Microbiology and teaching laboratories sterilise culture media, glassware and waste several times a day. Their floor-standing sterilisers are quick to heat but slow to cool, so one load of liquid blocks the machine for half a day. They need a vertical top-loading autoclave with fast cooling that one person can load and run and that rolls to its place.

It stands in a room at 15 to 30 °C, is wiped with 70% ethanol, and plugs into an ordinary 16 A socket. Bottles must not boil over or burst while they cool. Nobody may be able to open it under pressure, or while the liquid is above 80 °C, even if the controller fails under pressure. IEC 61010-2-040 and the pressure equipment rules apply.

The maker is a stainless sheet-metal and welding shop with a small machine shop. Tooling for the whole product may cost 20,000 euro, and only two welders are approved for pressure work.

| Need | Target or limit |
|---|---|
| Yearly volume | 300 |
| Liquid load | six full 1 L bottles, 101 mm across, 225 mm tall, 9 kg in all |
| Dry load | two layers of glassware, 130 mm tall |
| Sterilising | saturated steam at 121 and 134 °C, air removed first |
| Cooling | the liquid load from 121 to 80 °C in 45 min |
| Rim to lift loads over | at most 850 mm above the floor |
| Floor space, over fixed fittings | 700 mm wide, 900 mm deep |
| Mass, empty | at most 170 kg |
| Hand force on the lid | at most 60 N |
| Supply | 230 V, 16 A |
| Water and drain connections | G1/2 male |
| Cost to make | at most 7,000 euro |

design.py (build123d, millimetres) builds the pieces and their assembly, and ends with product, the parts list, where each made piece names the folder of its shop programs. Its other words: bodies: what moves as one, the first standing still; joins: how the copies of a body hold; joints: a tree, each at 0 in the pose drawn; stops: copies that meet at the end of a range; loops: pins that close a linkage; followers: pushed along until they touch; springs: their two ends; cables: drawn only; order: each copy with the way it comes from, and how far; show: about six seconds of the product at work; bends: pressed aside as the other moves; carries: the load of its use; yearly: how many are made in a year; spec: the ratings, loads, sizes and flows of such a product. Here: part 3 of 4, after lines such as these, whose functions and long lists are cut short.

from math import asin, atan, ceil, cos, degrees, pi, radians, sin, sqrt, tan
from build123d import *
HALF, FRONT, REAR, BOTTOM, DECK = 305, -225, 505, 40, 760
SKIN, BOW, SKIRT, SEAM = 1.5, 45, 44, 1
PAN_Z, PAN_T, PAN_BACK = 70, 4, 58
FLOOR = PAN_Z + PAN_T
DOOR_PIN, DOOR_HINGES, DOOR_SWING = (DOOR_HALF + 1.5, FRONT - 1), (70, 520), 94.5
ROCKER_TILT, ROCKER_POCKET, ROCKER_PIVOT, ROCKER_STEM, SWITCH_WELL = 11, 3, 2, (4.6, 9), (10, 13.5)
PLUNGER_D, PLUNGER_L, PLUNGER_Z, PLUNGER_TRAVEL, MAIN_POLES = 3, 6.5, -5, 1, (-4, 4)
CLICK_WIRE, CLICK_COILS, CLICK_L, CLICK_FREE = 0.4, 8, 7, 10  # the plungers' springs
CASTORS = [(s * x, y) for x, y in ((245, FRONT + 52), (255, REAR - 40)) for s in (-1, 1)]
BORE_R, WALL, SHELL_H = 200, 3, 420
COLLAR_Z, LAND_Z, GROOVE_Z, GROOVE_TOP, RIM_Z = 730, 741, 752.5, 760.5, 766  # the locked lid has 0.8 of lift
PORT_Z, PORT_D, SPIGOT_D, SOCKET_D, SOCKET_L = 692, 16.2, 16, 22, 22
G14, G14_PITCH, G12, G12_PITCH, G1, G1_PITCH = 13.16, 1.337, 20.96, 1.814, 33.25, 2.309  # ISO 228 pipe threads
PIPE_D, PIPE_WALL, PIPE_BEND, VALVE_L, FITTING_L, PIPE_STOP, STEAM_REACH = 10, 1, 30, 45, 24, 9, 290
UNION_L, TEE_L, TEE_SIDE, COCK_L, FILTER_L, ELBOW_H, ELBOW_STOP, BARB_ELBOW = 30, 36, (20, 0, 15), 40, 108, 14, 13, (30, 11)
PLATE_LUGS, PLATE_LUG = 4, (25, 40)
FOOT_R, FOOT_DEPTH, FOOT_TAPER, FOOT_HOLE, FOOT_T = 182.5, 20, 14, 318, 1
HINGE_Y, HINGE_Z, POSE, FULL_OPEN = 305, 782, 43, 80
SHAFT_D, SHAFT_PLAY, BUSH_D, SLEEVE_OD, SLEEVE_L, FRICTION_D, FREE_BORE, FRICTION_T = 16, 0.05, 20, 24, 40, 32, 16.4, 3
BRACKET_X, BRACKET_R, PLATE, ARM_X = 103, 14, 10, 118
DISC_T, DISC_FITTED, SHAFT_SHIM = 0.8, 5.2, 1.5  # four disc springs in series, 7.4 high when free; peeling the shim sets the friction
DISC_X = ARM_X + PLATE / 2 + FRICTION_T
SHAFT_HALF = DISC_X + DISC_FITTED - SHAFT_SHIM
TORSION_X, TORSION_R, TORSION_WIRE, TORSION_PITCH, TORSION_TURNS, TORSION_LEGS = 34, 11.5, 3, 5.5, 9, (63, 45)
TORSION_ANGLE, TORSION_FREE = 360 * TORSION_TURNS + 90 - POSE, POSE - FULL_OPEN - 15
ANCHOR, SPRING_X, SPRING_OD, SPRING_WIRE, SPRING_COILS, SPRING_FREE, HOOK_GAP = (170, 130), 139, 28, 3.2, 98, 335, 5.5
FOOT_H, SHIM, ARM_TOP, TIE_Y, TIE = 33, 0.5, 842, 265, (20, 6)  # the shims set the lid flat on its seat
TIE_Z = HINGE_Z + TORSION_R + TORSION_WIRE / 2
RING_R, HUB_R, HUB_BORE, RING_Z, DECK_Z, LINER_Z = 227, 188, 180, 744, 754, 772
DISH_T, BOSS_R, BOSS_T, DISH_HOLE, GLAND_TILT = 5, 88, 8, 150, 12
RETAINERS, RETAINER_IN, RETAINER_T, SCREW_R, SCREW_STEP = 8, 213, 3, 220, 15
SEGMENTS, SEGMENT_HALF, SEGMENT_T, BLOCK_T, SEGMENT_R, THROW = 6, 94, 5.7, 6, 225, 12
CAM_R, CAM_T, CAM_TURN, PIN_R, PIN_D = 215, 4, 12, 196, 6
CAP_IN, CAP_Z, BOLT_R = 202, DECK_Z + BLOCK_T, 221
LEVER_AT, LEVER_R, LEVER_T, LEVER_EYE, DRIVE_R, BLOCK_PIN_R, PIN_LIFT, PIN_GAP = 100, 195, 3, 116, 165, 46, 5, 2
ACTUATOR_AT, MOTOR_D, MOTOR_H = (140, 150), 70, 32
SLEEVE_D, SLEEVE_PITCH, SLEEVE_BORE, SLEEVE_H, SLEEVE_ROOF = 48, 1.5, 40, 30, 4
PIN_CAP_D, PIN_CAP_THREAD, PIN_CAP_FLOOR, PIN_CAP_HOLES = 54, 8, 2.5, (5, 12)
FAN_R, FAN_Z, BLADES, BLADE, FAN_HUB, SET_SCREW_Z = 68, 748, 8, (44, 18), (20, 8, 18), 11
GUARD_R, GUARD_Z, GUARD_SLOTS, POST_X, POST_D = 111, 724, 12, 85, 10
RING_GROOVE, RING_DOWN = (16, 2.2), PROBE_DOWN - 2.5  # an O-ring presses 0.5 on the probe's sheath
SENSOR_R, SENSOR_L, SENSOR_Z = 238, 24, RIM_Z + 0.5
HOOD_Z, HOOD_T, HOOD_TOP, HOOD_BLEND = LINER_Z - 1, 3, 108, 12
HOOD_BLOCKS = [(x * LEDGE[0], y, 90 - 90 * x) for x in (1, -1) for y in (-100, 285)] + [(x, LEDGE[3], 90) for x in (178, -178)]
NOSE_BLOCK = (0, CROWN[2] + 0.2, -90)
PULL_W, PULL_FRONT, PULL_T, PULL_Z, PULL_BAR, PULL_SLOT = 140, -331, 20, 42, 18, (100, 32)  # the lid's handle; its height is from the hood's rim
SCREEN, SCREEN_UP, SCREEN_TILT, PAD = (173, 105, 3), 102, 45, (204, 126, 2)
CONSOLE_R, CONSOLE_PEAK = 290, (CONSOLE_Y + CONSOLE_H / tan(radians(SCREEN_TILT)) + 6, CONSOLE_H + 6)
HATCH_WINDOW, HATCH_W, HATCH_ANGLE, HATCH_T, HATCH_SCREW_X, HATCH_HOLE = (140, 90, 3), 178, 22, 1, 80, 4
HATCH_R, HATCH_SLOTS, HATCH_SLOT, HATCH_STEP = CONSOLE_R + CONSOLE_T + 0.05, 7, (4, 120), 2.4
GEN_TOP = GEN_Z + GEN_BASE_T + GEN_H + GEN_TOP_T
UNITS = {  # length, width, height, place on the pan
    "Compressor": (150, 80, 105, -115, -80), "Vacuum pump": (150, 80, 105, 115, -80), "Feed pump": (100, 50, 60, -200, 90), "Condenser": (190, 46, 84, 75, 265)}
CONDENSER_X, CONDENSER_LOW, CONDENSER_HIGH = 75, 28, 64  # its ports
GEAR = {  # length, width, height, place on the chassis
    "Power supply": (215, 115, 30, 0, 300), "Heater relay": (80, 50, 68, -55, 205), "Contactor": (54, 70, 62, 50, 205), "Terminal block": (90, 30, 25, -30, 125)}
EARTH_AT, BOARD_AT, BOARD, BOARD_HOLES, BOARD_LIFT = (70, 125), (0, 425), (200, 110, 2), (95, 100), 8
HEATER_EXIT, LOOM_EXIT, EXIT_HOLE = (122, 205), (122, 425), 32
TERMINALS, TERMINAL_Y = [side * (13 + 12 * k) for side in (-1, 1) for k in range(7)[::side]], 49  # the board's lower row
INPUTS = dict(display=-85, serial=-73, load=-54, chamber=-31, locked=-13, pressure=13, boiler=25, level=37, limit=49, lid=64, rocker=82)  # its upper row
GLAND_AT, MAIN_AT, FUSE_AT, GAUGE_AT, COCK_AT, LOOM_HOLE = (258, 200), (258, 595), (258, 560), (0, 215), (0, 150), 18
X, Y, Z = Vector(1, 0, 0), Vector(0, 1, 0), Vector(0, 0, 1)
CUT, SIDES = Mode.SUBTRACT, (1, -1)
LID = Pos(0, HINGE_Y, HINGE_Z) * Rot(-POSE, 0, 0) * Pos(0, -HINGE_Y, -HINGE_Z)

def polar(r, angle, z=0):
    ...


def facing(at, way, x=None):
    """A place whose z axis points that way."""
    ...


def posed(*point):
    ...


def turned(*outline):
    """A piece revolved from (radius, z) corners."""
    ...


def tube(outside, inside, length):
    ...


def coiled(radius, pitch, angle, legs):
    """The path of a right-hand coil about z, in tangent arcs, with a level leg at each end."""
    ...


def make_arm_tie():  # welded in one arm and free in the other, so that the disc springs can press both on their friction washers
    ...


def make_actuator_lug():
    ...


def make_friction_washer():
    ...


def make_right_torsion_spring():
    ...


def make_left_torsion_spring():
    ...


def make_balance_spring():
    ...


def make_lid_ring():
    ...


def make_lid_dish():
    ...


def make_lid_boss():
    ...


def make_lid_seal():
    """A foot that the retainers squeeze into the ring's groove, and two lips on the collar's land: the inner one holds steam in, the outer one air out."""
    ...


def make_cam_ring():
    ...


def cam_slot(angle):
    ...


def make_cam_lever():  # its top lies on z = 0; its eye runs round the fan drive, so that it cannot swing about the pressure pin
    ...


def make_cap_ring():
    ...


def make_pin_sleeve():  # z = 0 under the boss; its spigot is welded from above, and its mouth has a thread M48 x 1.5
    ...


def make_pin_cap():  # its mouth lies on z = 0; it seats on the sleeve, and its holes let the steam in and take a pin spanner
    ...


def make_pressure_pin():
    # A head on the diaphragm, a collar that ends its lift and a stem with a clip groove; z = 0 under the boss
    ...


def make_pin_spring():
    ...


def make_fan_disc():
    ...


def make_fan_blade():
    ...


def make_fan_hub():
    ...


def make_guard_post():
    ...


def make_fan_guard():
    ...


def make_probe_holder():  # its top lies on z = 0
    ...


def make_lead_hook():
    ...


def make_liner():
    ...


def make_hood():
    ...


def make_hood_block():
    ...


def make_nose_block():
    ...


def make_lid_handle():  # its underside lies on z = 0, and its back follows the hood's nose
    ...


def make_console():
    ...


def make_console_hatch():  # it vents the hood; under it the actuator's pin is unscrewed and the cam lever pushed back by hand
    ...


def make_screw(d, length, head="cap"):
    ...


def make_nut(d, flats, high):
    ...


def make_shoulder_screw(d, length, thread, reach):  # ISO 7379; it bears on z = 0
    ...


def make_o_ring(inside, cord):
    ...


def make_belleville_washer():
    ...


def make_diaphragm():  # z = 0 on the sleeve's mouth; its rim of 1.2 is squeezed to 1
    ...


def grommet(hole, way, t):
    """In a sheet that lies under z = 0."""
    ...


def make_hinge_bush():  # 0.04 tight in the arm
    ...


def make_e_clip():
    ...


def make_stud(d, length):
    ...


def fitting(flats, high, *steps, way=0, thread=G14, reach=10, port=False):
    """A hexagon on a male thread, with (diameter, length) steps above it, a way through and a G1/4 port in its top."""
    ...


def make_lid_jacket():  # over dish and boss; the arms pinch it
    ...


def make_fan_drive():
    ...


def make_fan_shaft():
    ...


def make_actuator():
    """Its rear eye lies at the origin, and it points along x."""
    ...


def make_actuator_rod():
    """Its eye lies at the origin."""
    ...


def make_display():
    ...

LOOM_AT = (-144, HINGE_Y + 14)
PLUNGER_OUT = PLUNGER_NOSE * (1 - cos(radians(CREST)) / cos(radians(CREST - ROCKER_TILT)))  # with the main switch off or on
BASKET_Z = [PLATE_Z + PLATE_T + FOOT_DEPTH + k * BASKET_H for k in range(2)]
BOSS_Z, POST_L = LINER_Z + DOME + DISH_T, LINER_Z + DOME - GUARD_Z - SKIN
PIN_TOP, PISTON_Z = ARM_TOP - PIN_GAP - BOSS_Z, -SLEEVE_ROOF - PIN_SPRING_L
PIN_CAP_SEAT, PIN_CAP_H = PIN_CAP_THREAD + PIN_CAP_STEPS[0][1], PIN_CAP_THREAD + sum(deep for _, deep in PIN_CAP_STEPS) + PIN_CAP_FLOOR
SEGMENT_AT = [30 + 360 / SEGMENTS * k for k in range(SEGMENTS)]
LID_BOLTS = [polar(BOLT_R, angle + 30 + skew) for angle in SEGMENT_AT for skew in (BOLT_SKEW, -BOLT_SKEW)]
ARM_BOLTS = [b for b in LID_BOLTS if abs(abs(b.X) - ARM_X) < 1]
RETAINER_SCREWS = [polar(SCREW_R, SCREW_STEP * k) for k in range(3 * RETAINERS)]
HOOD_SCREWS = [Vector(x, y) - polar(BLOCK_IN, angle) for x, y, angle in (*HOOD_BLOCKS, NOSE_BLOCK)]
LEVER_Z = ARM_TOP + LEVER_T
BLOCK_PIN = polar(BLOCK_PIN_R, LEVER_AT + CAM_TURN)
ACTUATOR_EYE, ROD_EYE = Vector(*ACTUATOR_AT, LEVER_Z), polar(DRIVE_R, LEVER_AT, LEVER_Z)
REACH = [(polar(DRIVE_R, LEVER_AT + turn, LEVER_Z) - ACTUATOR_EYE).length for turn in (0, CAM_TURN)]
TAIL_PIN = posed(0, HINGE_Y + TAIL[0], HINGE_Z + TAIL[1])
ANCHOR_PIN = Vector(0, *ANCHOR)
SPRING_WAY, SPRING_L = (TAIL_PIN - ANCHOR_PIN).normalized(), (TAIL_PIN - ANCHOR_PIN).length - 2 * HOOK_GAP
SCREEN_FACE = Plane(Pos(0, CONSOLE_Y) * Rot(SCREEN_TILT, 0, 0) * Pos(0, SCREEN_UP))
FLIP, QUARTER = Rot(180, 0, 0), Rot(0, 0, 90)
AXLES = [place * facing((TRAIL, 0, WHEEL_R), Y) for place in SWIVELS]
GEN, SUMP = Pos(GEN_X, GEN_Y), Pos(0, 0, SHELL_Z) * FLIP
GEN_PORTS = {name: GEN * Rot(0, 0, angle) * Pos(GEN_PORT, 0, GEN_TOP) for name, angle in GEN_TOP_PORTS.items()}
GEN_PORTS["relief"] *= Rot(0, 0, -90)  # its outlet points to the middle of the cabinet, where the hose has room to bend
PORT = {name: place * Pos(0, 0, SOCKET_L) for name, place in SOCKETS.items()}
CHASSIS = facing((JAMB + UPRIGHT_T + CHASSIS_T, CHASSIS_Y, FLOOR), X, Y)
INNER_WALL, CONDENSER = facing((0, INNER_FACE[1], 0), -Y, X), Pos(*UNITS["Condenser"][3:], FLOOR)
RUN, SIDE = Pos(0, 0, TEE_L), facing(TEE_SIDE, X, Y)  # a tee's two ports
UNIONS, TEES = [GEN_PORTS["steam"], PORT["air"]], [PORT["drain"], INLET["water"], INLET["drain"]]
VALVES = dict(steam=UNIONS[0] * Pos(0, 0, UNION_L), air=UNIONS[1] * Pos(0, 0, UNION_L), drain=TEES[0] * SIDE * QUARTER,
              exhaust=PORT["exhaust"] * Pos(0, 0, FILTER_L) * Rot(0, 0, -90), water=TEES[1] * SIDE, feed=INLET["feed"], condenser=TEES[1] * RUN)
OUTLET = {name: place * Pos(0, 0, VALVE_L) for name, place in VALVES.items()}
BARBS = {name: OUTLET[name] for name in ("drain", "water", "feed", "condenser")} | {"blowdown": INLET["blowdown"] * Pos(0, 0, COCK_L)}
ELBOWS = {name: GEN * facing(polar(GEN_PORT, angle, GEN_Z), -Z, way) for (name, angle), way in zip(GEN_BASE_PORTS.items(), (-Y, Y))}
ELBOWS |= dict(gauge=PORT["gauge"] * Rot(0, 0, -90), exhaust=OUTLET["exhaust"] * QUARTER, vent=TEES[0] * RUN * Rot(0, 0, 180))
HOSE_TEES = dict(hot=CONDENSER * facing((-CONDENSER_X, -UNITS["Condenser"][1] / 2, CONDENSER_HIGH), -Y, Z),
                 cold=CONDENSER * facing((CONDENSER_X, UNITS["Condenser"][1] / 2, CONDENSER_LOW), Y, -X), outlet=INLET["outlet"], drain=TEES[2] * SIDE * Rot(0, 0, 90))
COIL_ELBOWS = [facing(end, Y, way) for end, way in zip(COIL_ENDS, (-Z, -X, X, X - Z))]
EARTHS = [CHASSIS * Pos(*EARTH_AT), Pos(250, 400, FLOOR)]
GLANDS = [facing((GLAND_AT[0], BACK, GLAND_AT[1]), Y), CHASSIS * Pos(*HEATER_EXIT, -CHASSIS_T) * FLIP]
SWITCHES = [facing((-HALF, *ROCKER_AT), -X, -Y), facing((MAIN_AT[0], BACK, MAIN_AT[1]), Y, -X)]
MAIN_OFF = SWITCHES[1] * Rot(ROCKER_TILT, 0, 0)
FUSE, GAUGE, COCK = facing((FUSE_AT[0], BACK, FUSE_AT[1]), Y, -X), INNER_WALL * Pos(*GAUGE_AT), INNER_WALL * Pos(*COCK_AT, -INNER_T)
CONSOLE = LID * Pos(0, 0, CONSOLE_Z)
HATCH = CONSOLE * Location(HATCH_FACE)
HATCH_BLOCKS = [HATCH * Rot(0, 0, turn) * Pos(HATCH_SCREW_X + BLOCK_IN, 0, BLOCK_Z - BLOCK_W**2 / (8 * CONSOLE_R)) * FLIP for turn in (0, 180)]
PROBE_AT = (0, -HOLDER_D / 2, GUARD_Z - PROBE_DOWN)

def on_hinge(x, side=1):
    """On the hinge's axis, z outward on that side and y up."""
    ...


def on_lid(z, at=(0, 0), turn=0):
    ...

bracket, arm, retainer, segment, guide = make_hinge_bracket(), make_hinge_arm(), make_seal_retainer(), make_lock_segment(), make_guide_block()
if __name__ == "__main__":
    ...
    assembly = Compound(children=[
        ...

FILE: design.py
        on_hinge(TORSION_X) * make_right_torsion_spring(),  # Right torsion spring-1
        on_hinge(-TORSION_X) * make_left_torsion_spring(),  # Left torsion spring-1
        *[on_hinge(x, s) * make_friction_washer() for x in (BRACKET_X + PLATE / 2, ARM_X + PLATE / 2) for s in SIDES],  # Friction washer
        *[on_hinge(ARM_X - PLATE / 2, s) * make_hinge_bush() for s in SIDES],  # Hinge bush
        *[on_hinge(DISC_X, s) * make_belleville_washer() for s in SIDES],  # Belleville washer

        *[on_hinge(SHAFT_HALF, s) * tube(SHAFT_D, 8.4, SHAFT_SHIM) for s in SIDES],  # Shaft shim
        *[on_hinge(DISC_X + DISC_FITTED, s) * tube(FRICTION_D, 8.4, 2.5) for s in SIDES],  # End washer
        *[on_hinge(DISC_X + DISC_FITTED + 2.5, s) * make_screw(8, 16, "button") for s in SIDES],  # Shaft screw
        *[LID * on_hinge(s * ARM_X) * arm for s in SIDES],  # Hinge arm
        on_lid(TIE_Z, (0, TIE_Y)) * make_arm_tie(),  # Arm tie-1
        on_lid(ARM_TOP, ACTUATOR_AT) * make_actuator_lug(),  # Actuator lug-1
        *[facing(at + X * s * (ARM_X + PLATE / 2), X * s) * make_shoulder_screw(8, 20, 6, 11) for at in (TAIL_PIN, ANCHOR_PIN) for s in SIDES],  # Spring pin
        *[facing(ANCHOR_PIN + X * s * SPRING_X + SPRING_WAY * HOOK_GAP, SPRING_WAY) * make_balance_spring() for s in SIDES],  # Balance spring
        Pos(*LOOM_AT, DECK) * grommet(LOOM_HOLE, LOOM_HOLE - 4, SKIN),  # Grommet-1

        on_lid(RING_Z) * make_lid_ring(),  # Lid ring-1
        on_lid(LINER_Z) * make_lid_dish(),  # Lid dish-1
        on_lid(BOSS_Z) * make_lid_boss(),  # Lid boss-1
        on_lid(LINER_Z) * make_lid_jacket(),  # Lid jacket-1
        on_lid(RING_Z) * make_lid_seal(),  # Lid seal-1
        *[on_lid(RING_Z, turn=SCREW_STEP + 360 / RETAINERS * k) * FLIP * retainer for k in range(RETAINERS)],  # Seal retainer
        *[on_lid(RING_Z - RETAINER_T + 0.05, at) * FLIP * make_screw(3, 10, "sunk") for at in RETAINER_SCREWS],  # Retainer screw
        *[on_lid(DECK_Z, turn=a) * segment for a in SEGMENT_AT],  # Lock segment
        *[on_lid(DECK_Z + 0.1, polar(PIN_R, a)) * make_stud(PIN_D, 10) for a in SEGMENT_AT],  # Cam pin
        *[on_lid(DECK_Z, turn=a + 30) * guide for a in SEGMENT_AT],  # Guide block
        on_lid(CAP_Z) * make_cam_ring(),  # Cam ring-1
        on_lid(LEVER_Z, turn=LEVER_AT) * make_cam_lever(),  # Cam lever-1
        on_lid(CAP_Z) * make_cap_ring(),  # Cap ring-1
        on_lid(LINER_Z) * make_liner(),  # Liner-1
        *[on_lid(LINER_Z + SKIN, at) * tube(12, 6.4, 1.6) for at in LID_BOLTS if at not in ARM_BOLTS],  # Cap washer
        *[on_lid(LINER_Z + SKIN + 1.6, at) * make_screw(6, 30) for at in LID_BOLTS if at not in ARM_BOLTS],  # Cap screw
        *[on_lid(LINER_Z + SKIN, at) * tube(18, 6.4, SHIM) for at in ARM_BOLTS],  # Arm shim
        *[on_lid(LINER_Z + SKIN + SHIM + FOOT_H, at) * make_screw(6, 60) for at in ARM_BOLTS],  # Arm screw
        LID * facing(ACTUATOR_EYE, Z, ROD_EYE - ACTUATOR_EYE) * make_actuator(),  # Actuator-1
        LID * facing(ROD_EYE, Z, ROD_EYE - ACTUATOR_EYE) * make_actuator_rod(),  # Actuator rod-1
        *[LID * Pos(at) * make_shoulder_screw(6, 12.2, 5, 9.5) for at in (ACTUATOR_EYE, ROD_EYE)],  # Actuator pin
        *[LID * Pos(at - Z * LEVER_T) * FLIP * make_nut(5, 8, 4.7) for at in (ACTUATOR_EYE, ROD_EYE)],  # Actuator nut
        on_lid(BOSS_Z, BLOCK_PIN) * make_pin_sleeve(),  # Pin sleeve-1
        on_lid(BOSS_Z, BLOCK_PIN) * make_pressure_pin(),  # Pressure pin-1
        on_lid(BOSS_Z - SLEEVE_H, BLOCK_PIN) * make_diaphragm(),  # Pin diaphragm-1
        on_lid(BOSS_Z - SLEEVE_H + PIN_CAP_SEAT, BLOCK_PIN) * make_pin_cap(),  # Pin cap-1
        on_lid(BOSS_Z + PISTON_Z, BLOCK_PIN) * make_pin_spring(),  # Pin spring-1
        on_lid(BOSS_Z + BOSS_T, BLOCK_PIN) * make_e_clip(),  # Pin clip-1
        on_lid(BOSS_Z + BOSS_T) * make_fan_drive(),  # Fan drive-1
        on_lid(BOSS_Z + BOSS_T) * make_fan_shaft(),  # Fan shaft-1
        on_lid(BOSS_Z) * FLIP * make_nut(20, 30, 10),  # Drive nut-1
        on_lid(FAN_Z) * make_fan_disc(),  # Fan disc-1
        on_lid(FAN_Z + SKIN) * make_fan_hub(),  # Fan hub-1
        *[on_lid(FAN_Z - BLADE[1] / 2, turn=360 / BLADES * k) * Pos(FAN_R - BLADE[0] / 2 - 1, 0) * Rot(90, 0, 0) * make_fan_blade() for k in range(BLADES)],  # Fan blade
        LID * facing((3.4 + 6, 0, FAN_Z + SKIN + SET_SCREW_Z), X) * turned((0, -6), (1.5, -6), (2, -5.5), (2, 0), (0, 0)),  # Fan set screw-1
        *[on_lid(GUARD_Z + SKIN, (s * POST_X, 0)) * make_guard_post() for s in SIDES],  # Guard post
        on_lid(GUARD_Z) * make_fan_guard(),  # Fan guard-1
        *[on_lid(GUARD_Z, (s * POST_X, 0)) * FLIP * make_screw(4, 10, "hex") for s in SIDES],  # Guard screw
        on_lid(GUARD_Z) * make_probe_holder(),  # Probe holder-1
        on_lid(GUARD_Z - RING_DOWN) * make_o_ring(RING_GROOVE[0], 2),  # Probe ring-1
        on_lid(GUARD_Z + SKIN) * make_screw(4, 10, "button"),  # Holder screw-1
        LID * facing((-103, 16, GUARD_Z - 7), X, Z) * make_lead_hook(),  # Lead hook-1
        LID * facing(PROBE_AT, -Y) * turned((0, -45), (2, -43), (2, 0), (3, 0), (3, 28), (0, 28)),  # Load probe-1
        PORT["probe"] * fitting(17, 7, (14, 10), way=3.5, reach=SOCKET_L + WALL + 8),  # Probe gland-1
        on_lid(SENSOR_Z, polar(SENSOR_R, 225)) * make_stud(8, SENSOR_L),  # Lid sensor-1
        *[on_lid(z, polar(SENSOR_R, 225), 15) * make_nut(8, 13, 4) for z in (LINER_Z - 4, LINER_Z + SKIN)],  # Sensor nut
        on_lid(HOOD_Z) * make_hood(),  # Hood-1
        *[place * make_hood_block() for place in [on_lid(HOOD_Z, (x, y), angle) for x, y, angle in HOOD_BLOCKS] + HATCH_BLOCKS],  # Hood block
        on_lid(HOOD_Z, NOSE_BLOCK[:2], NOSE_BLOCK[2]) * make_nose_block(),  # Nose block-1
        on_lid(HOOD_Z + PULL_Z) * make_lid_handle(),  # Lid handle-1
        *[on_lid(LINER_Z, at) * FLIP * make_screw(3.5, 13, "pan") for at in HOOD_SCREWS],  # Hood screw
        CONSOLE * make_console(),  # Console-1
        HATCH * facing((0, 0, -CONSOLE_R), X, Z) * Rot(0, 0, -HATCH_ANGLE / 2) * make_console_hatch(),  # Console hatch-1
        *[HATCH * Pos(s * HATCH_SCREW_X, 0, HATCH_R - CONSOLE_R + HATCH_T) * make_screw(3.5, 13, "pan") for s in SIDES],  # Hatch screw
        CONSOLE * Location(SCREEN_FACE.offset(PAD[2])) * make_display(),  # Display-1
    ])


# ---------------------------------------------------------------- product

S304, S316, SPRING_STEEL, STEEL, POLISHED, BLUE = "stainless steel 304", "stainless steel 316", "stainless spring steel 301", "stainless steel", "polished stainless steel", "#0a8ae0 plastic"


def made(material, finish, *names):
    return {name: {"folder": name.lower().replace(" ", "_"), "material": material, "finish": finish} for name in names}


def thread(male, d, pitch, start, end):
    return {"male": male, "d": d, "pitch": pitch, "from": list(start), "to": list(end)}


def male(d=G14, pitch=G14_PITCH, length=10):
    return thread(True, d, pitch, (0, 0, 0), (0, 0, -length))


def female(top, d=G14, pitch=G14_PITCH, length=12):
    return thread(False, d, pitch, (0, 0, top), (0, 0, top - length))


def bought(name, finish=STEEL, grams=None, *threads):
    return {"bought": name, "finish": finish} | ({"grams": grams} if grams else {}) | ({"threads": list(threads)} if threads else {})


def standard(size, *names):
    return {name: bought(size) for name in names}


def each(name, last, first=1):
    return [f"{name}-{k}" for k in range(first, last + 1)]


def put(copies, way=Z, travel=30):
    return {"put": [copies] if isinstance(copies, str) else copies, "from": way, "travel": travel}


def group(name, steps, way, travel):
    return [{"group": name, "steps": steps}, put("@" + name, way, travel)]


def axis_of(place):
    return place.z_axis.direction


def joint(name, kind, on, at, axis, span=None, **more):
    return {"name": name, "type": kind, "on": on, "moves": name, "at": at, "axis": axis} | ({"range": span} if span else {}) | more


def cable(d, finish, *points):
    """Through points of the frame, or (body, point) pairs."""
    bodies, spots = zip(*[(p[0], Vector(p[1])) if isinstance(p, list) else ("frame", Vector(p)) for p in points])
    legs = [b - a for a, b in zip(spots, spots[1:])]
    ways = [(a / a.dot(a) + b / b.dot(b)).normalized() for a, b in zip([legs[0], *legs], [*legs, legs[-1]])]
    return {"d": d, "finish": finish, "through": list(zip(bodies, spots, ways))}


def at(place, *point):
    return (place * Pos(*point)).position


def lid(*point):
    return ["lid", posed(*point)]


LID_UP, LID_BACK = posed(0, 0, 1) - posed(0, 0, 0), posed(0, 1, 0) - posed(0, 0, 0)
SHUT, OPEN, STROKE, LIFT_OUT = -POSE, FULL_OPEN - POSE, REACH[1] - REACH[0], [RIM_Z + FOOT_DEPTH + 7 - z for z in BASKET_Z]
CASTOR = "twin-wheel swivel castor 50 mm, 80 kg, stem M10, the rear two with a brake"
CLICK = f"compression spring {CLICK_WIRE} x {PLUNGER_D}, free length {CLICK_FREE}, {CLICK_COILS} coils, 1.6 N/mm"
SWITCH, MAINS = f"rocker switch, momentary on-off-on, 24 V, 5 N; {CLICK}", f"main rocker switch, 2 poles, 230 V 20 A, 5 N; {CLICK}"
ACTUATOR = "linear actuator 24 V 12 W 100 N, stroke 40, self-locking, with settable end switches and their signal"
FAN = "fan motor 24 V 20 W with sealed magnetic coupling and flange O-ring, stainless 316, for steam to 150 C"
HINGE, MAGNET = "weld-on butt hinge 40 x 32, stainless", "magnetic door catch 50 N"
DARK = "dark grey plastic"
PAIR = [(s, k + 1) for k, s in enumerate(SIDES)]  # the side and the number of right and left copies
CASTOR_BODIES = [*each("Castor body", 2), *each("Braked castor body", 2)]
REAR_UPRIGHTS = ["Mains upright-1", "Rear upright-1"]
SLIDES = [f"segment {k + 1}" for k in range(SEGMENTS)]
POLES = [("Lid", 1, SWITCHES[0], 0), *[("Main", k, MAIN_OFF * Pos(x, 0), PLUNGER_OUT) for k, x in enumerate(MAIN_POLES, 1)]]  # switch, number, place, how far its plunger is out
POLE_PARTS = {"rocker plunger": "white plastic", "rocker spring": STEEL, "contact blade": "brass"}

pieces = {
    **made(S304, STEEL, "Pan", "Front upright", "Rear upright", "Rail", "Spring bar", "Spring lug", "Right panel", "Left panel", "Rear panel", "Deck", "Deck front",
           "Deck tab", "Door", "Carrier", "Chassis", "Basket floor", "Basket foot", "Basket wall", "Basket handle", "Hinge bracket", "Hinge shaft", "Hinge sleeve", "Hinge arm",
           "Arm tie", "Actuator lug", "Cam ring", "Cam lever", "Mains upright", "Inner panel", "Console hatch"),
    **made(S316, STEEL, "Bottom dish", "Socket", "Cooling coil", "Strainer", "Plate lug", "Load plate", "Generator base", "Generator shell", "Generator top", "Steam pipe",
           "Strainer key", "Lid boss", "Pin sleeve", "Pin cap", "Pressure pin", "Fan disc", "Fan hub", "Fan blade", "Guard post", "Lead hook"),
    **made(S316, POLISHED, "Shell", "Collar", "Lid ring", "Lid dish", "Seal retainer", "Fan guard"),
    **made(S304, POLISHED, "Liner"),
    **made(S316, "#26282a paint", "Lock segment", "Guide block"),  # black PTFE dry film
    **made("aluminium 6061-T6", "aluminium", "Cap ring"),
    **made(SPRING_STEEL, STEEL, "Right torsion spring", "Left torsion spring"),
    **made("spring steel", "zinc steel", "Balance spring"),
    **made(S304, STEEL, "Pin spring"),
    **made("phosphor bronze", "bronze", "Friction washer"),
    **made("ABS", BLUE, "Fascia", "Hood", "Console", "Hood block", "Lid handle"),
    **made("PC", "clear", "Nose block"),  # the liner under it reaches 105 C
    **made("silicone", "#b9bcbd rubber", "Lid seal"),  # 50 Shore A
    **made("PTFE", "white plastic", "Probe holder"),
    **made("FR4", "green plastic", "Control board"),
    **standard("ISO7380 M4x8", "Rear screw", "Tab screw", "Deck screw", "Catch screw", "Pan screw", "Gear screw", "Panel screw", "Inner screw"),
    **standard("TAPPING 3.5x13", "Hood screw", "Hatch screw"), **standard("grooved pin ISO 8740 6 x 10, stainless", "Cam pin", "Carrier dowel"),
    **{name: bought(f"CLINCH M{d}") | {"material": "stainless steel 420"} for name, d in (("Upright nut", 4), ("Fascia nut", 3))},  # hardened, for stainless sheet
    "Holder screw": bought("ISO7380 M4x10"), "Cap washer": bought("ISO7089 M6"),
    "Generator nut": bought("ISO7040 M6"), "Actuator nut": bought("ISO4032 M5") | {"material": S304}, "Drive nut": bought("ISO4035 M20x1.5"),
    "Dog screw": bought("set screw ISO 4028 M5 x 8 with dog point, stainless", STEEL, None, male(5, 0.8, 5.3)),
    "Arm shim": bought("laminated shim washer 6.4 x 18, peeled to 0.5, stainless"), "Rail sleeve": bought("spacer 14 x 8.4 x 30, stainless"),
    "Shaft shim": bought("laminated shim washer 8.4 x 16, peeled to 1.5, stainless"), "Earth nut": bought("ISO4032 M4"),
    "Fascia screw": bought("ISO7380 M3x8"), "Shaft screw": bought("ISO7380 M8x16"), "Retainer screw": bought("ISO10642 M3x10"),
    "Carrier bolt": bought("ISO4762 M8x50"), "Generator screw": bought("ISO4762 M6x65"), "Board screw": bought("ISO4762 M3x16"),
    "Cap screw": bought("ISO4762 M6x30"), "Arm screw": bought("ISO4762 M6x60"), "Guard screw": bought("ISO4017 M4x10"),
    "Fan set screw": bought("ISO4026 M4x6"), "Cock nut": bought("ISO4035 M12x1"),
    "Castor nut": bought("ISO7040 M10"), "Carrier nut": bought("ISO7040 M8"), "Sensor nut": bought("ISO4035 M8x1"),
    "Belleville washer": bought("four disc springs DIN 2093 C 31.5 x 16.3 x 0.8 in series, stainless, pressed to 550 N"), "Pin clip": bought("DIN6799 6"),
    "Pin diaphragm": bought("convoluted diaphragm 40 x 32, fabric and EPDM, for steam to 150 C", "black rubber") | {"material": "rubber EPDM"},
    "Probe ring": bought("ORING 16x2", "white rubber") | {"material": "silicone"},  # 70 Shore A
    "End washer": bought("wide washer 8.4 x 32 x 2.5, stainless"),
    "Hinge bush": bought("flanged bronze bush 16 x 20 x 12", "bronze"),
    "Spring pin": bought("shoulder screw 8 x 20, M6", STEEL, None, male(6, 1, 11)),
    "Actuator pin": bought("shoulder screw 6 x 12, M5", STEEL, None, male(5, 0.8, 9.5)),
    "Panel stud": bought("headed weld stud 10 x 4 for slots, stainless") | {"material": S304},
    "Earth stud": bought("projection weld screw M4 x 10", STEEL, None, thread(True, 4, 0.7, (0, 0, 1.5), (0, 0, 11.5))) | {"material": S304},
    "Earth tag": bought("ring terminal M4", "tin"), "Toothed washer": bought("toothed lock washer DIN 6797 A 4.3, stainless"),
    "Generator spacer": bought("spacer 12 x 6.6 x 45, stainless"), "Board spacer": bought("nylon spacer 6 x 3.2 x 8", "white plastic"),
    **{name: bought(f"rubber grommet {size}", "black rubber") | {"material": "rubber EPDM"} for name, size in (("Grommet", "18 x 14"), ("Chassis grommet", "32 x 27"))},
    "Deck buffer": bought("silicone cord 20, cut to 28.5", "#b9bcbd rubber") | {"material": "silicone"},
    "Castor stem": bought(CASTOR, "zinc steel", 40, thread(True, 10, 1.5, (0, 0, 0), (0, 0, 20))),
    "Castor body": bought(CASTOR, DARK, 60), "Braked castor body": bought(CASTOR, DARK, 70), "Castor wheels": bought(CASTOR, "#b4b7b6 plastic", 60),
    "Jamb leaf": bought(HINGE) | {"material": S304}, "Door leaf": bought(HINGE) | {"material": S304},
    "Door catch": bought(MAGNET, "black plastic", 15), "Door strike": bought("strike plate for a magnetic catch") | {"material": "stainless steel 430"},
    "Lid switch": bought(SWITCH, "black plastic", 5), "Lid rocker": bought(SWITCH, "black plastic", 1),
    "Main switch": bought(MAINS, "black plastic", 14), "Main rocker": bought(MAINS, "black plastic", 3),
    **{f"{name} {part}": bought(kind, finish) for name, kind in (("Lid", SWITCH), ("Main", MAINS)) for part, finish in POLE_PARTS.items()},
    "Insulation": bought("mineral wool felt mat 25 mm, foil faced", "aluminium", 1400) | {"material": "felt"},
    **{f"{name} jacket": bought("aerogel felt 5 mm, foil faced, cut to shape", "aluminium", 140) | {"material": "felt"} for name in ("Lid", "Bottom", "Generator")},
    "Deck sealant": bought("bead of silicone sealant", "#b9bcbd rubber") | {"material": "silicone"},
    # Every G thread is made up with anaerobic sealant for steam
    "Heater": bought("screw-in immersion heater G1, 230 V 3400 W, IP65, first 90 mm unheated, with safety thermostat and thermal fuse", STEEL, 900, male(G1, G1_PITCH, 16)),
    "Generator relief valve": bought("safety valve G1/4, 4 bar, stainless", STEEL, 180, male()),
    "Safety valve": bought("safety valve G1/4, 2.9 bar, stainless", STEEL, 180, male()),
    "Level probe": bought("conductive level sensor G1/4", STEEL, 60, male()),
    "Pressure sensor": bought("pressure sensor G1/4, 0 to 5 bar absolute, 4-20 mA, to 160 C", STEEL, 90, male()),
    "Pressure switch": bought("pressure switch G1/4, opens at 3.5 bar, 24 V 2 A, to 160 C", STEEL, 110, male()),
    "Vacuum breaker": bought("vacuum breaker G1/4 for steam, stainless", STEEL, 40, male()),
    "Chamber sensor": bought("temperature sensor PT100 class A, four wires, G1/4, stem 6 x 80", STEEL, 70, male()),
    "Solenoid valve": bought("solenoid valve G1/4, normally shut, 24 V 8 W, IP65, stainless, 180 C", STEEL, 250, male(), female(VALVE_L)),
    "Union": bought("three-piece union G1/4, stainless", STEEL, None, male(), female(UNION_L)),
    "Tee": bought("street tee G1/4, stainless", STEEL, None, male(), female(TEE_L), thread(False, G14, G14_PITCH, TEE_SIDE, Vector(TEE_SIDE) - X * 12)),
    **{name: bought(f"{kind}, stainless", STEEL, None, male()) for name, kind in (
        ("Tube fitting", "compression fitting G1/4 for tube 10"), ("Tube elbow", "compression elbow G1/4 for tube 10"), ("Hose barb", "hose barb G1/4 x 8 with clip"),
        ("Hose elbow", "hose elbow G1/4 x 8 with clip"), ("Hose tee", "hose tee G1/4 x 8 x 8 with clips"), ("Relief barb", "hose barb G1/4 x 12 with clip, bore 10"),
        ("Check valve", "check valve G1/4 with hose barb 8, opens at 2 mbar"))},
    "Coil elbow": bought("compression elbow for tube 10 with hose barb 8 and clip, stainless"),
    "Drain cock": bought("ball valve G1/4 with slotted spindle, for steam, stainless", STEEL, 80, male(), female(COCK_L)),
    "Vent cock": bought("panel ball valve with slotted spindle and hose barbs 8, for steam, stainless", STEEL, 150, thread(True, 12, 1, (0, 0, 0), (0, 0, 9))),
    "Air filter": bought("sterile air filter 0.2 um G1/4 with check valve, stainless", STEEL, 220, male()),
    "Exhaust filter": bought("exhaust filter 0.2 um in a stainless housing G1/4", STEEL, 450, male(), female(FILTER_L)),  # its condensate runs back into the chamber
    "Compressor": bought("oil-free compressor 24 V 70 W, 3.5 bar, on rubber mounts", "aluminium", 2400),
    "Vacuum pump": bought("diaphragm vacuum pump 24 V 60 W for wet gas, on rubber mounts", "aluminium", 2400),
    "Feed pump": bought("feed water pump 24 V 30 W, 6 bar, with check valve", DARK, 600),
    "Condenser": bought("brazed plate heat exchanger, stainless", STEEL, 1300, *[
        thread(False, G14, G14_PITCH, *[(s * CONDENSER_X, s * (UNITS["Condenser"][1] / 2 - deep), z) for deep in (0, 12)]) for s, z in ((-1, CONDENSER_HIGH), (1, CONDENSER_LOW))]),
    "Bulkhead": bought("bulkhead fitting G1/2 x G1/4, stainless", STEEL, None, male(G12, G12_PITCH, 24), female(16)),
    "Bulkhead nut": bought("back nut G1/2, stainless", STEEL, None, female(6, G12, G12_PITCH, 6)),
    "Gauge": bought("panel pressure gauge 63 mm, -1 to 5 bar, with clamp", STEEL, 160),
    "Cord gland": bought("cable gland M16 with strain relief", "black plastic", 10, male(16, 1.5, 8)),
    "Gland nut": bought("gland lock nut M16", "black plastic", 3, female(5, 16, 1.5, 5)),
    "Fuse holder": bought("snap-in panel fuse holder 250 V 20 A with fuse 6.3 x 32 T 20 A", "black plastic", 12),
    "Mains plug": bought("earthed mains plug 230 V 16 A", "black plastic", 50),
    "Power supply": bought("enclosed power supply 230 V to 24 V 320 W, fused", "aluminium", 900),
    "Heater relay": bought("solid-state relay 230 V 25 A, input 24 V, with finger guard, on its heat sink", "black plastic", 280),
    "Contactor": bought("contactor 25 A, coil 24 V", "light grey plastic", 280),
    "Terminal block": bought("shrouded terminal block 230 V 32 A", "light grey plastic", 70),
    "Actuator": bought(ACTUATOR, DARK, 450), "Actuator rod": bought(ACTUATOR, "aluminium", 30),
    "Fan drive": bought(FAN, STEEL, 700, male(20, 1.5, 20)), "Fan shaft": bought(FAN, STEEL, 25),
    "Load probe": bought("flexible load probe, temperature sensor PT100 class A, four wires, sheath 4 mm", STEEL, 12),
    "Probe gland": bought("compression gland G1/4 for a probe lead, stainless and PTFE", STEEL, 45, male()),
    "Lid sensor": bought("inductive sensor M8, 24 V, range 3 mm, to 140 C", STEEL, 12, thread(True, 8, 1, (0, 0, 0), (0, 0, SENSOR_L))),
    "Display": bought("7 inch capacitive touch display 24 V 5 W with controller, USB, Ethernet and wireless", "#15181f plastic", 350),
}
pieces["Pin sleeve"]["threads"] = [thread(True, SLEEVE_D, SLEEVE_PITCH, (0, 0, -SLEEVE_H), (0, 0, PIN_CAP_SEAT - SLEEVE_H))]
pieces["Pin cap"]["threads"] = [female(0, SLEEVE_D, SLEEVE_PITCH, PIN_CAP_THREAD)]

bodies = {
    "frame": ["Pan-1"],
    "lid": [*each("Hinge arm", 2), *each("Hinge bush", 2), "Arm tie-1", "Actuator lug-1", *each("Spring pin", 2), "Lid ring-1", "Lid dish-1", "Lid boss-1", "Socket-9",
            "Lid seal-1", *each("Seal retainer", RETAINERS), *each("Retainer screw", 3 * RETAINERS), *each("Guide block", SEGMENTS), "Cap ring-1", "Liner-1",
            *each("Cap screw", 8), *each("Cap washer", 8), *each("Arm screw", 4), *each("Arm shim", 4), "Lid jacket-1", "Actuator pin-1", "Actuator nut-1",
            "Pin sleeve-1", "Pin spring-1", "Pin diaphragm-1", "Pin cap-1", "Fan drive-1", "Drive nut-1", *each("Guard post", 2), "Fan guard-1",
            *each("Guard screw", 2), "Probe holder-1", "Probe ring-1", "Holder screw-1", "Lead hook-1", "Probe gland-1", "Lid sensor-1", *each("Sensor nut", 2), "Hood-1",
            *each("Hood block", 8), "Nose block-1", "Lid handle-1", *each("Hood screw", 7), "Console-1", "Display-1", "Console hatch-1", *each("Hatch screw", 2)],
    "cam": ["Cam ring-1", "Cam lever-1", "Actuator pin-2", "Actuator nut-2"], "actuator": ["Actuator-1"], "lock": ["Actuator rod-1"],
    **{name: [f"Lock segment-{k + 1}", f"Cam pin-{k + 1}"] for k, name in enumerate(SLIDES)},
    "pressure pin": ["Pressure pin-1", "Pin clip-1"],
    "fan": ["Fan shaft-1", "Fan disc-1", "Fan hub-1", "Fan set screw-1", *each("Fan blade", BLADES)],
    "probe": ["Load probe-1"], "door": ["Door-1", *each("Door leaf", 2), "Door strike-1"],
    "lid rocker": ["Lid rocker-1", "Lid rocker spring-1"], "main rocker": ["Main rocker-1", *each("Main rocker spring", 2)],
    **{f"{name.lower()} plunger {k}": [f"{name} rocker plunger-{k}"] for name, k, *_ in POLES},
    "basket": ["Basket floor-2", "Basket foot-2", "Basket wall-2", *each("Basket handle", 4, 3)],
    **{f"swivel {k + 1}": [copy] for k, copy in enumerate(CASTOR_BODIES)}, **{f"wheels {k}": [f"Castor wheels-{k}"] for k in range(1, 5)},
}


def joined(kind, base, *copies):
    return [[base, copy, kind] if kind == "weld" else [copy, base, kind] for copy in copies]


joins = [
    # Fasteners are stainless; those of the hinge, the lock, the fan and the pumps are set with thread locker.
    # TIG welds; the studs are stud welded, and the deck's tabs, the hinge leaves and the strike spot welded. The actuator's nuts are tacked on while a screw holds them.
    *joined("weld", "Pan-1", *each("Front upright", 2), *REAR_UPRIGHTS, "Spring bar-1", "Chassis-1", "Earth stud-2"), *joined("weld", "Spring bar-1", *each("Spring lug", 2)),
    *joined("weld", "Rail-1", "Front upright-1", REAR_UPRIGHTS[0]), *joined("weld", "Rail-2", "Front upright-2", REAR_UPRIGHTS[1]),
    *joined("weld", "Right panel-1", *each("Panel stud", 2)), *joined("weld", "Left panel-1", *each("Panel stud", 4, 3)),
    *joined("weld", "Chassis-1", "Mains upright-1", "Earth stud-1"),
    *joined("weld", "Deck-1", "Deck front-1", *each("Deck tab", 2)),
    *joined("weld", "Front upright-1", *each("Jamb leaf", 2)), *joined("weld", "Door-1", *each("Door leaf", 2), "Door strike-1"),
    *joined("weld", "Shell-1", "Collar-1", "Bottom dish-1", *each("Socket", 6)), *joined("weld", "Bottom dish-1", *each("Socket", 8, 7), *each("Plate lug", PLATE_LUGS)),
    *joined("weld", "Carrier-1", "Collar-1", *each("Hinge bracket", 2)), *joined("weld", "Generator shell-1", "Generator base-1", "Generator top-1"),
    *joined("weld", "Basket wall-1", "Basket floor-1", *each("Basket handle", 2)), *joined("weld", "Basket wall-2", "Basket floor-2", *each("Basket handle", 4, 3)),
    *[[f"Basket floor-{k}", f"Basket foot-{k}", "weld"] for k in (1, 2)], ["Strainer-1", "Strainer key-1", "weld"],
    *joined("weld", "Lid dish-1", "Lid ring-1", "Lid boss-1", "Socket-9", *each("Guard post", 2)), *joined("weld", "Lid boss-1", "Pin sleeve-1"),
    *joined("weld", "Hinge arm-1", "Arm tie-1", "Actuator lug-1"), *joined("weld", "Cam lever-1", "Cam ring-1", "Actuator nut-2"), ["Actuator lug-1", "Actuator nut-1", "weld"],
    *joined("weld", "Fan disc-1", "Fan hub-1", *each("Fan blade", BLADES)), *joined("weld", "Fan guard-1", "Lead hook-1"),
    *joined("solder", "Shell-1", *each("Cooling coil", 2)),
    *[["Load plate-1", lug, "rests"] for lug in each("Plate lug", PLATE_LUGS)], ["Basket foot-1", "Load plate-1", "rests"], ["Strainer-1", "Bottom dish-1", "rests"],
    # nuts swage ferrules onto the pipes
    *joined("crimp", "Steam pipe-1", "Tube fitting-1", "Tube elbow-1"), *joined("crimp", "Cooling coil-1", *each("Coil elbow", 2)), *joined("crimp", "Cooling coil-2", *each("Coil elbow", 4, 3)),
    *[[f"Hinge bush-{k}", f"Hinge arm-{k}", "press"] for k in (1, 2)], *[[f"Cam pin-{k}", f"Lock segment-{k}", "press"] for k in range(1, SEGMENTS + 1)],
    *joined("press", "Mains upright-1", *each("Upright nut", 6)), *joined("press", "Rear upright-1", *each("Upright nut", 12, 7)), *joined("press", "Collar-1", *each("Carrier dowel", 2)),
    *joined("press", "Front upright-1", *each("Upright nut", 15, 13), *each("Fascia nut", 2)), *joined("press", "Front upright-2", *each("Upright nut", 20, 16), *each("Fascia nut", 4, 3)),
    # silicone adhesive
    ["Lid jacket-1", "Lid dish-1", "glue"], ["Bottom jacket-1", "Bottom dish-1", "glue"], ["Generator jacket-1", "Generator shell-1", "glue"],
    ["Deck sealant-1", "Deck-1", "glue"], ["Deck sealant-1", "Collar-1", "glue"], *joined("glue", "Carrier-1", *each("Deck buffer", 4)),
    # solvent cement, and foam tape under the display's rim
    *joined("glue", "Hood-1", *each("Hood block", 6), "Nose block-1", "Lid handle-1", "Console-1"), *joined("glue", "Console-1", "Display-1", *each("Hood block", 8, 7)),
    ["Lid switch-1", "Deck-1", "snap"], *joined("snap", "Mains upright-1", "Main switch-1", "Fuse holder-1"),
    ["Gauge-1", "Inner panel-1", "clamp"],
]

joints = [
    # The hinge's bushes and friction washers run in PTFE grease
    joint("lid", "hinge", "frame", (0, HINGE_Y, HINGE_Z), -X, [SHUT, OPEN], holds_by=["Friction washer-1", "Hinge bush-1"]),
    joint("cam", "hinge", "lid", posed(0, 0, CAP_Z), LID_UP, [0, CAM_TURN], after={"lid": SHUT}),
    joint("actuator", "hinge", "lid", posed(ACTUATOR_EYE), LID_UP),
    joint("lock", "slide", "actuator", posed(ROD_EYE), (posed(ROD_EYE) - posed(ACTUATOR_EYE)).normalized(), [0, STROKE], after={"lid": SHUT}, holds_by=["Actuator rod-1", "Actuator-1"]),
    *[joint(name, "slide", "lid", posed(polar(PIN_R, a, DECK_Z)), posed(polar(1, a)) - posed(0, 0, 0)) for name, a in zip(SLIDES, SEGMENT_AT)],
    joint("pressure pin", "slide", "lid", posed(BLOCK_PIN + Z * BOSS_Z), LID_UP, [0, PIN_LIFT], after={"lid": SHUT, "lock": STROKE}, holds_by="load"),  # steam holds it up
    joint("fan", "hinge", "lid", posed(0, 0, FAN_Z), LID_UP),
    joint("probe", "slide", "lid", posed(PROBE_AT), -LID_BACK, [0, 50], loose=True, holds_by=["Probe ring-1", "Load probe-1"]),
    joint("door", "hinge", "frame", (*DOOR_PIN, BOTTOM), Z, [0, DOOR_SWING], holds_by=["Door catch-1", "Door strike-1"]),
    joint("lid rocker", "hinge", "frame", at(SWITCHES[0], 0, 0, 0), Y, [-ROCKER_TILT, ROCKER_TILT], holds_by=["Lid rocker plunger-1", "Lid contact blade-1"]),  # it stays only in the middle
    joint("main rocker", "hinge", "frame", at(SWITCHES[1], 0, 0, 0), X, [0, 2 * ROCKER_TILT], holds_by=["Main rocker plunger-1", "Main contact blade-1"]),
    # The rockers' plungers run in contact grease
    *[joint(f"{name.lower()} plunger {k}", "slide", f"{name.lower()} rocker", at(place, 0, 0, PLUNGER_Z), axis_of(place), [0, PLUNGER_TRAVEL]) for name, k, place, _ in POLES],
    joint("basket", "slide", "frame", (0, 0, BASKET_Z[1]), Z, [0, LIFT_OUT[1]], comes_out=True, lifts_off=True, holds_by="hand", after={"lid": OPEN}),
    *[joint(f"swivel {k + 1}", "hinge", "frame", (x, y, PAN_Z), Z) for k, (x, y) in enumerate(CASTORS)],
    *[joint(f"wheels {k + 1}", "hinge", f"swivel {k + 1}", axle.position, axis_of(axle)) for k, axle in enumerate(AXLES)],
]

stops = [{"joint": name, "at": value, "between": pair} for name, value, *pair in (
    ("lid", SHUT, "Seal retainer-1", "Collar-1"), ("lid", OPEN, "Hinge arm-1", "Carrier-1"), ("door", 0, "Door strike-1", "Door catch-1"),
    ("door", DOOR_SWING, "Door leaf-1", "Front upright-1"), ("lock", 0, "Cam pin-1", "Cam ring-1"), ("lock", STROKE, "Cam pin-1", "Cam ring-1"),
    ("basket", 0, "Basket floor-2", "Basket wall-1"), ("pressure pin", 0, "Pin clip-1", "Pin sleeve-1"), ("pressure pin", PIN_LIFT, "Pressure pin-1", "Pin sleeve-1"),
    *[("lid rocker", s * ROCKER_TILT, "Lid rocker-1", "Lid switch-1") for s in SIDES], *[("main rocker", (1 + s) * ROCKER_TILT, "Main rocker-1", "Main switch-1") for s in SIDES])]

followers = [{"joint": f"{name.lower()} plunger {k}", "between": [f"{name} rocker plunger-{k}", f"{name} contact blade-{k}"], "toward": -1} for name, k, *_ in POLES]

loops = [{"between": ["lock", "cam"], "at": posed(ROD_EYE), "axis": LID_UP},
         *[{"between": ["cam", name], "type": "slot", "at": posed(inner + Z * CAP_Z), "axis": LID_UP, "along": (posed(outer) - posed(inner)).normalized()}
           for name, (inner, outer) in zip(SLIDES, map(cam_slot, SEGMENT_AT))]]

TORSION_PATH = coiled(TORSION_R, TORSION_PITCH, TORSION_ANGLE, TORSION_LEGS)
TORSION_TIPS = [at(on_hinge(TORSION_X), tip) for tip in (TORSION_PATH[0] @ 0, TORSION_PATH[-1] @ 1)]
springs = [
    *[{"copy": f"Balance spring-{k}", "from": ["frame", ANCHOR_PIN + X * s * SPRING_X], "to": ["lid", TAIL_PIN + X * s * SPRING_X]} for s, k in PAIR],
    *[{"copy": f"{name} torsion spring-1", **{end: [body, (s * tip.X, tip.Y, tip.Z)] for end, body, tip in zip(("from", "to"), ("frame", "lid"), TORSION_TIPS)}}
      for name, s in (("Right", 1), ("Left", -1))],
    {"copy": "Pin spring-1", "from": ["pressure pin", posed(BLOCK_PIN + Z * (BOSS_Z + PISTON_Z))], "to": lid(BLOCK_PIN + Z * (BOSS_Z - SLEEVE_ROOF))},
    *[{"copy": f"{name} rocker spring-{k}", "from": [f"{name.lower()} plunger {k}", at(place, 0, 0, PLUNGER_Z - out)], "to": [f"{name.lower()} rocker", at(place, 0, 0, PLUNGER_Z + CLICK_L)]}
      for name, k, place, out in POLES]]


def terminal(x, row=1):
    """The way from a terminal of the board, in its upper or lower row, out through the chassis's grommet."""
    y, (u, v) = BOARD_AT[1] + row * TERMINAL_Y, LOOM_EXIT
    through = [at(CHASSIS, u + x / 10, v + 6 * row, z) for z in (20, 0, -25)]
    return at(CHASSIS, x, y, BOARD_LIFT + BOARD[2]), at(CHASSIS, x + 8, y + row * 16, 35), at(CHASSIS, 105, y + row * 10, 45), *through


def output(k):
    return terminal(TERMINALS[k], -1)


def gear(name, x, y=0):
    """The way to a terminal on a unit of the chassis."""
    *_, high, u, v = GEAR[name]
    return at(CHASSIS, u + x, v + y, high + 8), at(CHASSIS, u + x, v + y, high)


def nozzle(name, x):
    """The way to a pump's barb."""
    length, width, high, u, v = UNITS[name]
    return [(u + x * length, v + width / 2 + out, FLOOR + high - 10) for out in (27, 12)]


def motor(name):
    length, width, _, u, v = UNITS[name]
    return (70, 320, 260), (u / 4, 150, 205), (u - length / 4, v + width, FLOOR + width + 40), (u - length / 4, v, FLOOR + width - 5)


def to(place, z, x=0, out=15):
    """The way to a point on a fitting, along its axis."""
    return at(place, x, 0, z + out), at(place, x, 0, z)


def branch(place, x, z):
    """The way to a fitting's side outlet."""
    return at(place, x + 15, 0, z), at(place, x, 0, z)


def spout(place):
    """The way to an elbow's barb."""
    return branch(place, *BARB_ELBOW)


def coil_of(valve):
    return branch(VALVES[valve], 50, 23)


def cooler(side, z):
    return to(CONDENSER * facing((side * CONDENSER_X, UNITS["Condenser"][1] / 2, z), Y), 18)


def main_switch(x, y):
    return [at(SWITCHES[1], x, y, z) for z in (-35, -15)]


def to_heater(x):
    """Out through the chassis's gland, and across the back of the cabinet."""
    return *[at(GLANDS[1], x / 5, 0, z) for z in (-35, -8, 25, 50)], (60, 470, 420), (-130, 450 + x / 2, 560), *to(HEAD, 69, x)


def lead(d, finish, start, *rest):
    """From the end of one way, through any points, to the end of another."""
    return cable(d, finish, *start[::-1], *rest)


GREY, BLACK, HOSE, LIVE, NEUTRAL, EARTH = "grey rubber", "black rubber", "white rubber", "brown plastic", "blue plastic", "green plastic"
LOOM = ((-60, 480, 660), (-178, 450, 715), (-175, 335, 735), (*LOOM_AT, DECK - 8), (*LOOM_AT, DECK + 4), lid(LOOM_AT[0], 300, 790), lid(-150, 230, 830))
HEAD, RISER, ACROSS = GEN * Pos(0, 0, GEN_TOP), (280, 440, 330), (-130, 440, 540)
cables = [
    # load probe; the rest of its 2 m is wound on the hook
    cable(3.5, HOSE, ["lid", at(PORT["probe"], 0, 0, -SOCKET_L - WALL - 8)], lid(4, -122, 735), lid(22, -50, 690), lid(25, 35, 672), lid(-25, 45, 685),
          lid(-88, -10, 700), lid(-105, -75, 700), lid(-50, -105, 705), ["probe", posed(Vector(PROBE_AT) - Y * 28)]),
    # mains: cord, fuse, switch, contactor, relay, heater; outside the chassis the heater's cores run in one silicone sheath
    cable(9, BLACK, (-60, REAR + 110, 18), (100, REAR + 105, 8), (GLAND_AT[0] - 20, REAR + 95, 110), *[at(GLANDS[0], 0, 0, z) for z in (55, 25, 0, -25)], (260, 400, 215), *gear("Terminal block", 35)),
    lead(3, LIVE, gear("Terminal block", 35, 3), (255, 410, 215), RISER, *to(FUSE, -50, out=-12)), lead(3, LIVE, to(FUSE, -50, 4, -12), *main_switch(4, 6)),
    lead(3, NEUTRAL, gear("Terminal block", 35, -3), (255, 410, 210), RISER, (280, 440, 570), *main_switch(-4, 6)),
    lead(3, LIVE, main_switch(4, -6), (278, 435, 540), (280, 400, 340), *gear("Contactor", -15, 25)), lead(3, NEUTRAL, main_switch(-4, -6), (282, 440, 540), (282, 420, 340), *gear("Contactor", 15, 25)),
    lead(3, LIVE, gear("Contactor", -15, 25), (280, 390, 325), *gear("Power supply", 70, -40)), lead(3, NEUTRAL, gear("Contactor", 15, 25), (280, 410, 325), *gear("Power supply", 80, -40)),
    lead(3, LIVE, gear("Contactor", -15, -25), (286, 335, 255), *gear("Heater relay", 20, -14)),
    lead(3, LIVE, gear("Heater relay", 20, 14), (292, 312, 295), (280, 420, 285), *to_heater(10)), lead(3, NEUTRAL, gear("Contactor", 15, -25), (280, 435, 265), *to_heater(-10)),
    *[lead(3, EARTH, gear("Terminal block", 38), (250, 380, 175), *to(place, 2.8, 4.3)) for place in EARTHS],
    lead(3, EARTH, gear("Terminal block", 32), (250, 430, 225), (255, 437, 300), *gear("Power supply", 90, -40)), lead(3, EARTH, gear("Terminal block", 32), (255, 435, 225), *to_heater(0)),
    # 24 V, two or more cores each
    cable(4, GREY, *output(0)[:2], *gear("Power supply", -80, 40)),
    cable(4, GREY, *output(1), ACROSS, (-185, 330, 560), (-200, 225, 500), *coil_of("steam")), cable(4, GREY, *output(2), (180, 330, 570), *coil_of("air")),
    cable(4, GREY, *output(3), (90, 330, 280), (50, 150, 190), *coil_of("drain")), cable(4, GREY, *output(4), (100, 400, 640), *coil_of("exhaust")),
    *[cable(4, GREY, *output(k), (90, 450, 350), (-70, 440, 240), *coil_of(name)) for k, name in ((5, "water"), (6, "feed"), (13, "condenser"))],
    *[cable(4, GREY, *output(6 + k), *motor(name)) for k, name in enumerate(("Feed pump", "Vacuum pump", "Compressor"))],
    cable(4, GREY, *output(9)[:2], (280, 300, 400), (286, 265, 315), *gear("Heater relay", -20)), cable(4, GREY, *output(10)[:2], (280, 385, 380), *gear("Contactor", 0)),
    cable(4, GREY, *output(11), *LOOM, lid(-90, 60, 860), lid(-MOTOR_D / 2, 0, 858)),
    *[cable(4, GREY, *way, *LOOM, lid(40, 215, 860), lid(x - 10, 170, 876), ["actuator", posed(x, 146, 871)]) for way, x in ((output(12), 85), (terminal(INPUTS["locked"]), 95))],
    *[cable(4, GREY, *terminal(INPUTS[name]), *LOOM, lid(-60, 90, 865), ["lid", at(CONSOLE * Location(SCREEN_FACE), x, 0, -14)]) for name, x in (("display", 0), ("serial", 10))],
    cable(4, GREY, *terminal(INPUTS["load"]), *LOOM, lid(-160, -60, 852), lid(-40, -125, 868), ["lid", at(PORT["probe"], 0, 0, 17)]),
    cable(4, GREY, *terminal(INPUTS["chamber"]), (100, 320, 280), (95, 130, 190), *to(PORT["sensor"], 33)), cable(4, GREY, *terminal(INPUTS["pressure"]), (90, 400, 600), *to(PORT["pressure"], 55)),
    *[cable(4, GREY, *terminal(INPUTS[name]), ACROSS, *to(GEN_PORTS[name], z, out=60)) for name, z in (("boiler", 55), ("level", 30), ("limit", 55))],
    cable(4, GREY, *terminal(INPUTS["lid"]), *LOOM, lid(-195, -60, 810), lid(polar(SENSOR_R, 225, SENSOR_Z + SENSOR_L))),
    cable(4, GREY, *terminal(INPUTS["rocker"]), ACROSS, (-240, 430, 640), (-262, 280, 645), (-268, 100, 660), (-245, -150, 680), (-242, -185, 730), *to(SWITCHES[0], -15, out=-25)),
    # Braided silicone hoses for steam to 6 bar; the clips at their ends are left out
    # feed water, the generator's blow-down and support air
    lead(13, HOSE, to(BARBS["feed"], 25), (-138, 290, 112), (-158, 200, 123), *nozzle("Feed pump", 0.4)), lead(13, HOSE, nozzle("Feed pump", 0.2), (-203, 198, 118), *spout(ELBOWS["feed"])),
    lead(13, HOSE, spout(ELBOWS["blowdown"]), *to(BARBS["blowdown"], 25)),
    lead(13, HOSE, nozzle("Compressor", 0.4), (-50, 50, 185), (-25, 135, 220), (60, 205, 240), (170, 330, 330), (180, 385, 570), (205, 385, 665), (232, 350, 690), *to(OUTLET["air"], 71)),
    # condensate and filtered exhaust go through the condenser; behind it they run down to the drain, or the vacuum pump draws them
    lead(13, HOSE, to(BARBS["drain"], 25, out=10), (0, 145, 164), *to(HOSE_TEES["hot"], 41, out=10)),
    lead(13, HOSE, spout(ELBOWS["exhaust"]), (0, 375, 570), (0, 310, 400), (0, 240, 250), *branch(HOSE_TEES["hot"], 26, 15)),
    lead(13, HOSE, to(HOSE_TEES["cold"], 41), *to(TEES[2] * RUN, 46)),
    lead(13, HOSE, branch(HOSE_TEES["cold"], 26, 15), (72, 310, 120), (58, 305, 165), (58, 270, 195), (70, 205, 192), (130, 90, 173), *nozzle("Vacuum pump", 0.2)),
    lead(13, HOSE, nozzle("Vacuum pump", 0.4), (182, 130, 175), (186, 330, 195), (165, 420, 225), (152, 460, 210), *to(HOSE_TEES["drain"], 41)),
    # the vent cock lets the chamber off without power
    lead(13, HOSE, spout(ELBOWS["vent"]), *to(COCK, -42, -15, -15)),
    lead(13, HOSE, to(COCK, -42, 15, -15), (25, -40, 145), (70, 60, 140), (168, 130, 140), (188, 210, 138), (188, 320, 136), (158, 390, 135), *branch(HOSE_TEES["drain"], 26, 15)),
    # cooling water: one valve for the coils, which are fed at the top and run empty, and one for the condenser
    lead(15, HOSE, to(BARBS["water"], 25), (15, 458, 245), (100, 395, 272), (170, 290, 268), (185, 215, 272), (225, 172, 320), (262, 170, 450), (260, 176, 555), *spout(COIL_ELBOWS[3])),
    cable(15, HOSE, spout(COIL_ELBOWS[2])[1], (-150, 200, 489), (-90, 238, 485), (0, 255, 480), (90, 238, 475), (150, 200, 471), spout(COIL_ELBOWS[1])[1]),
    lead(15, HOSE, spout(COIL_ELBOWS[0]), (-195, 200, 245), (-140, 265, 212), (-60, 335, 205), (35, 415, 200), (68, 458, 178), *branch(HOSE_TEES["outlet"], 26, 15)),
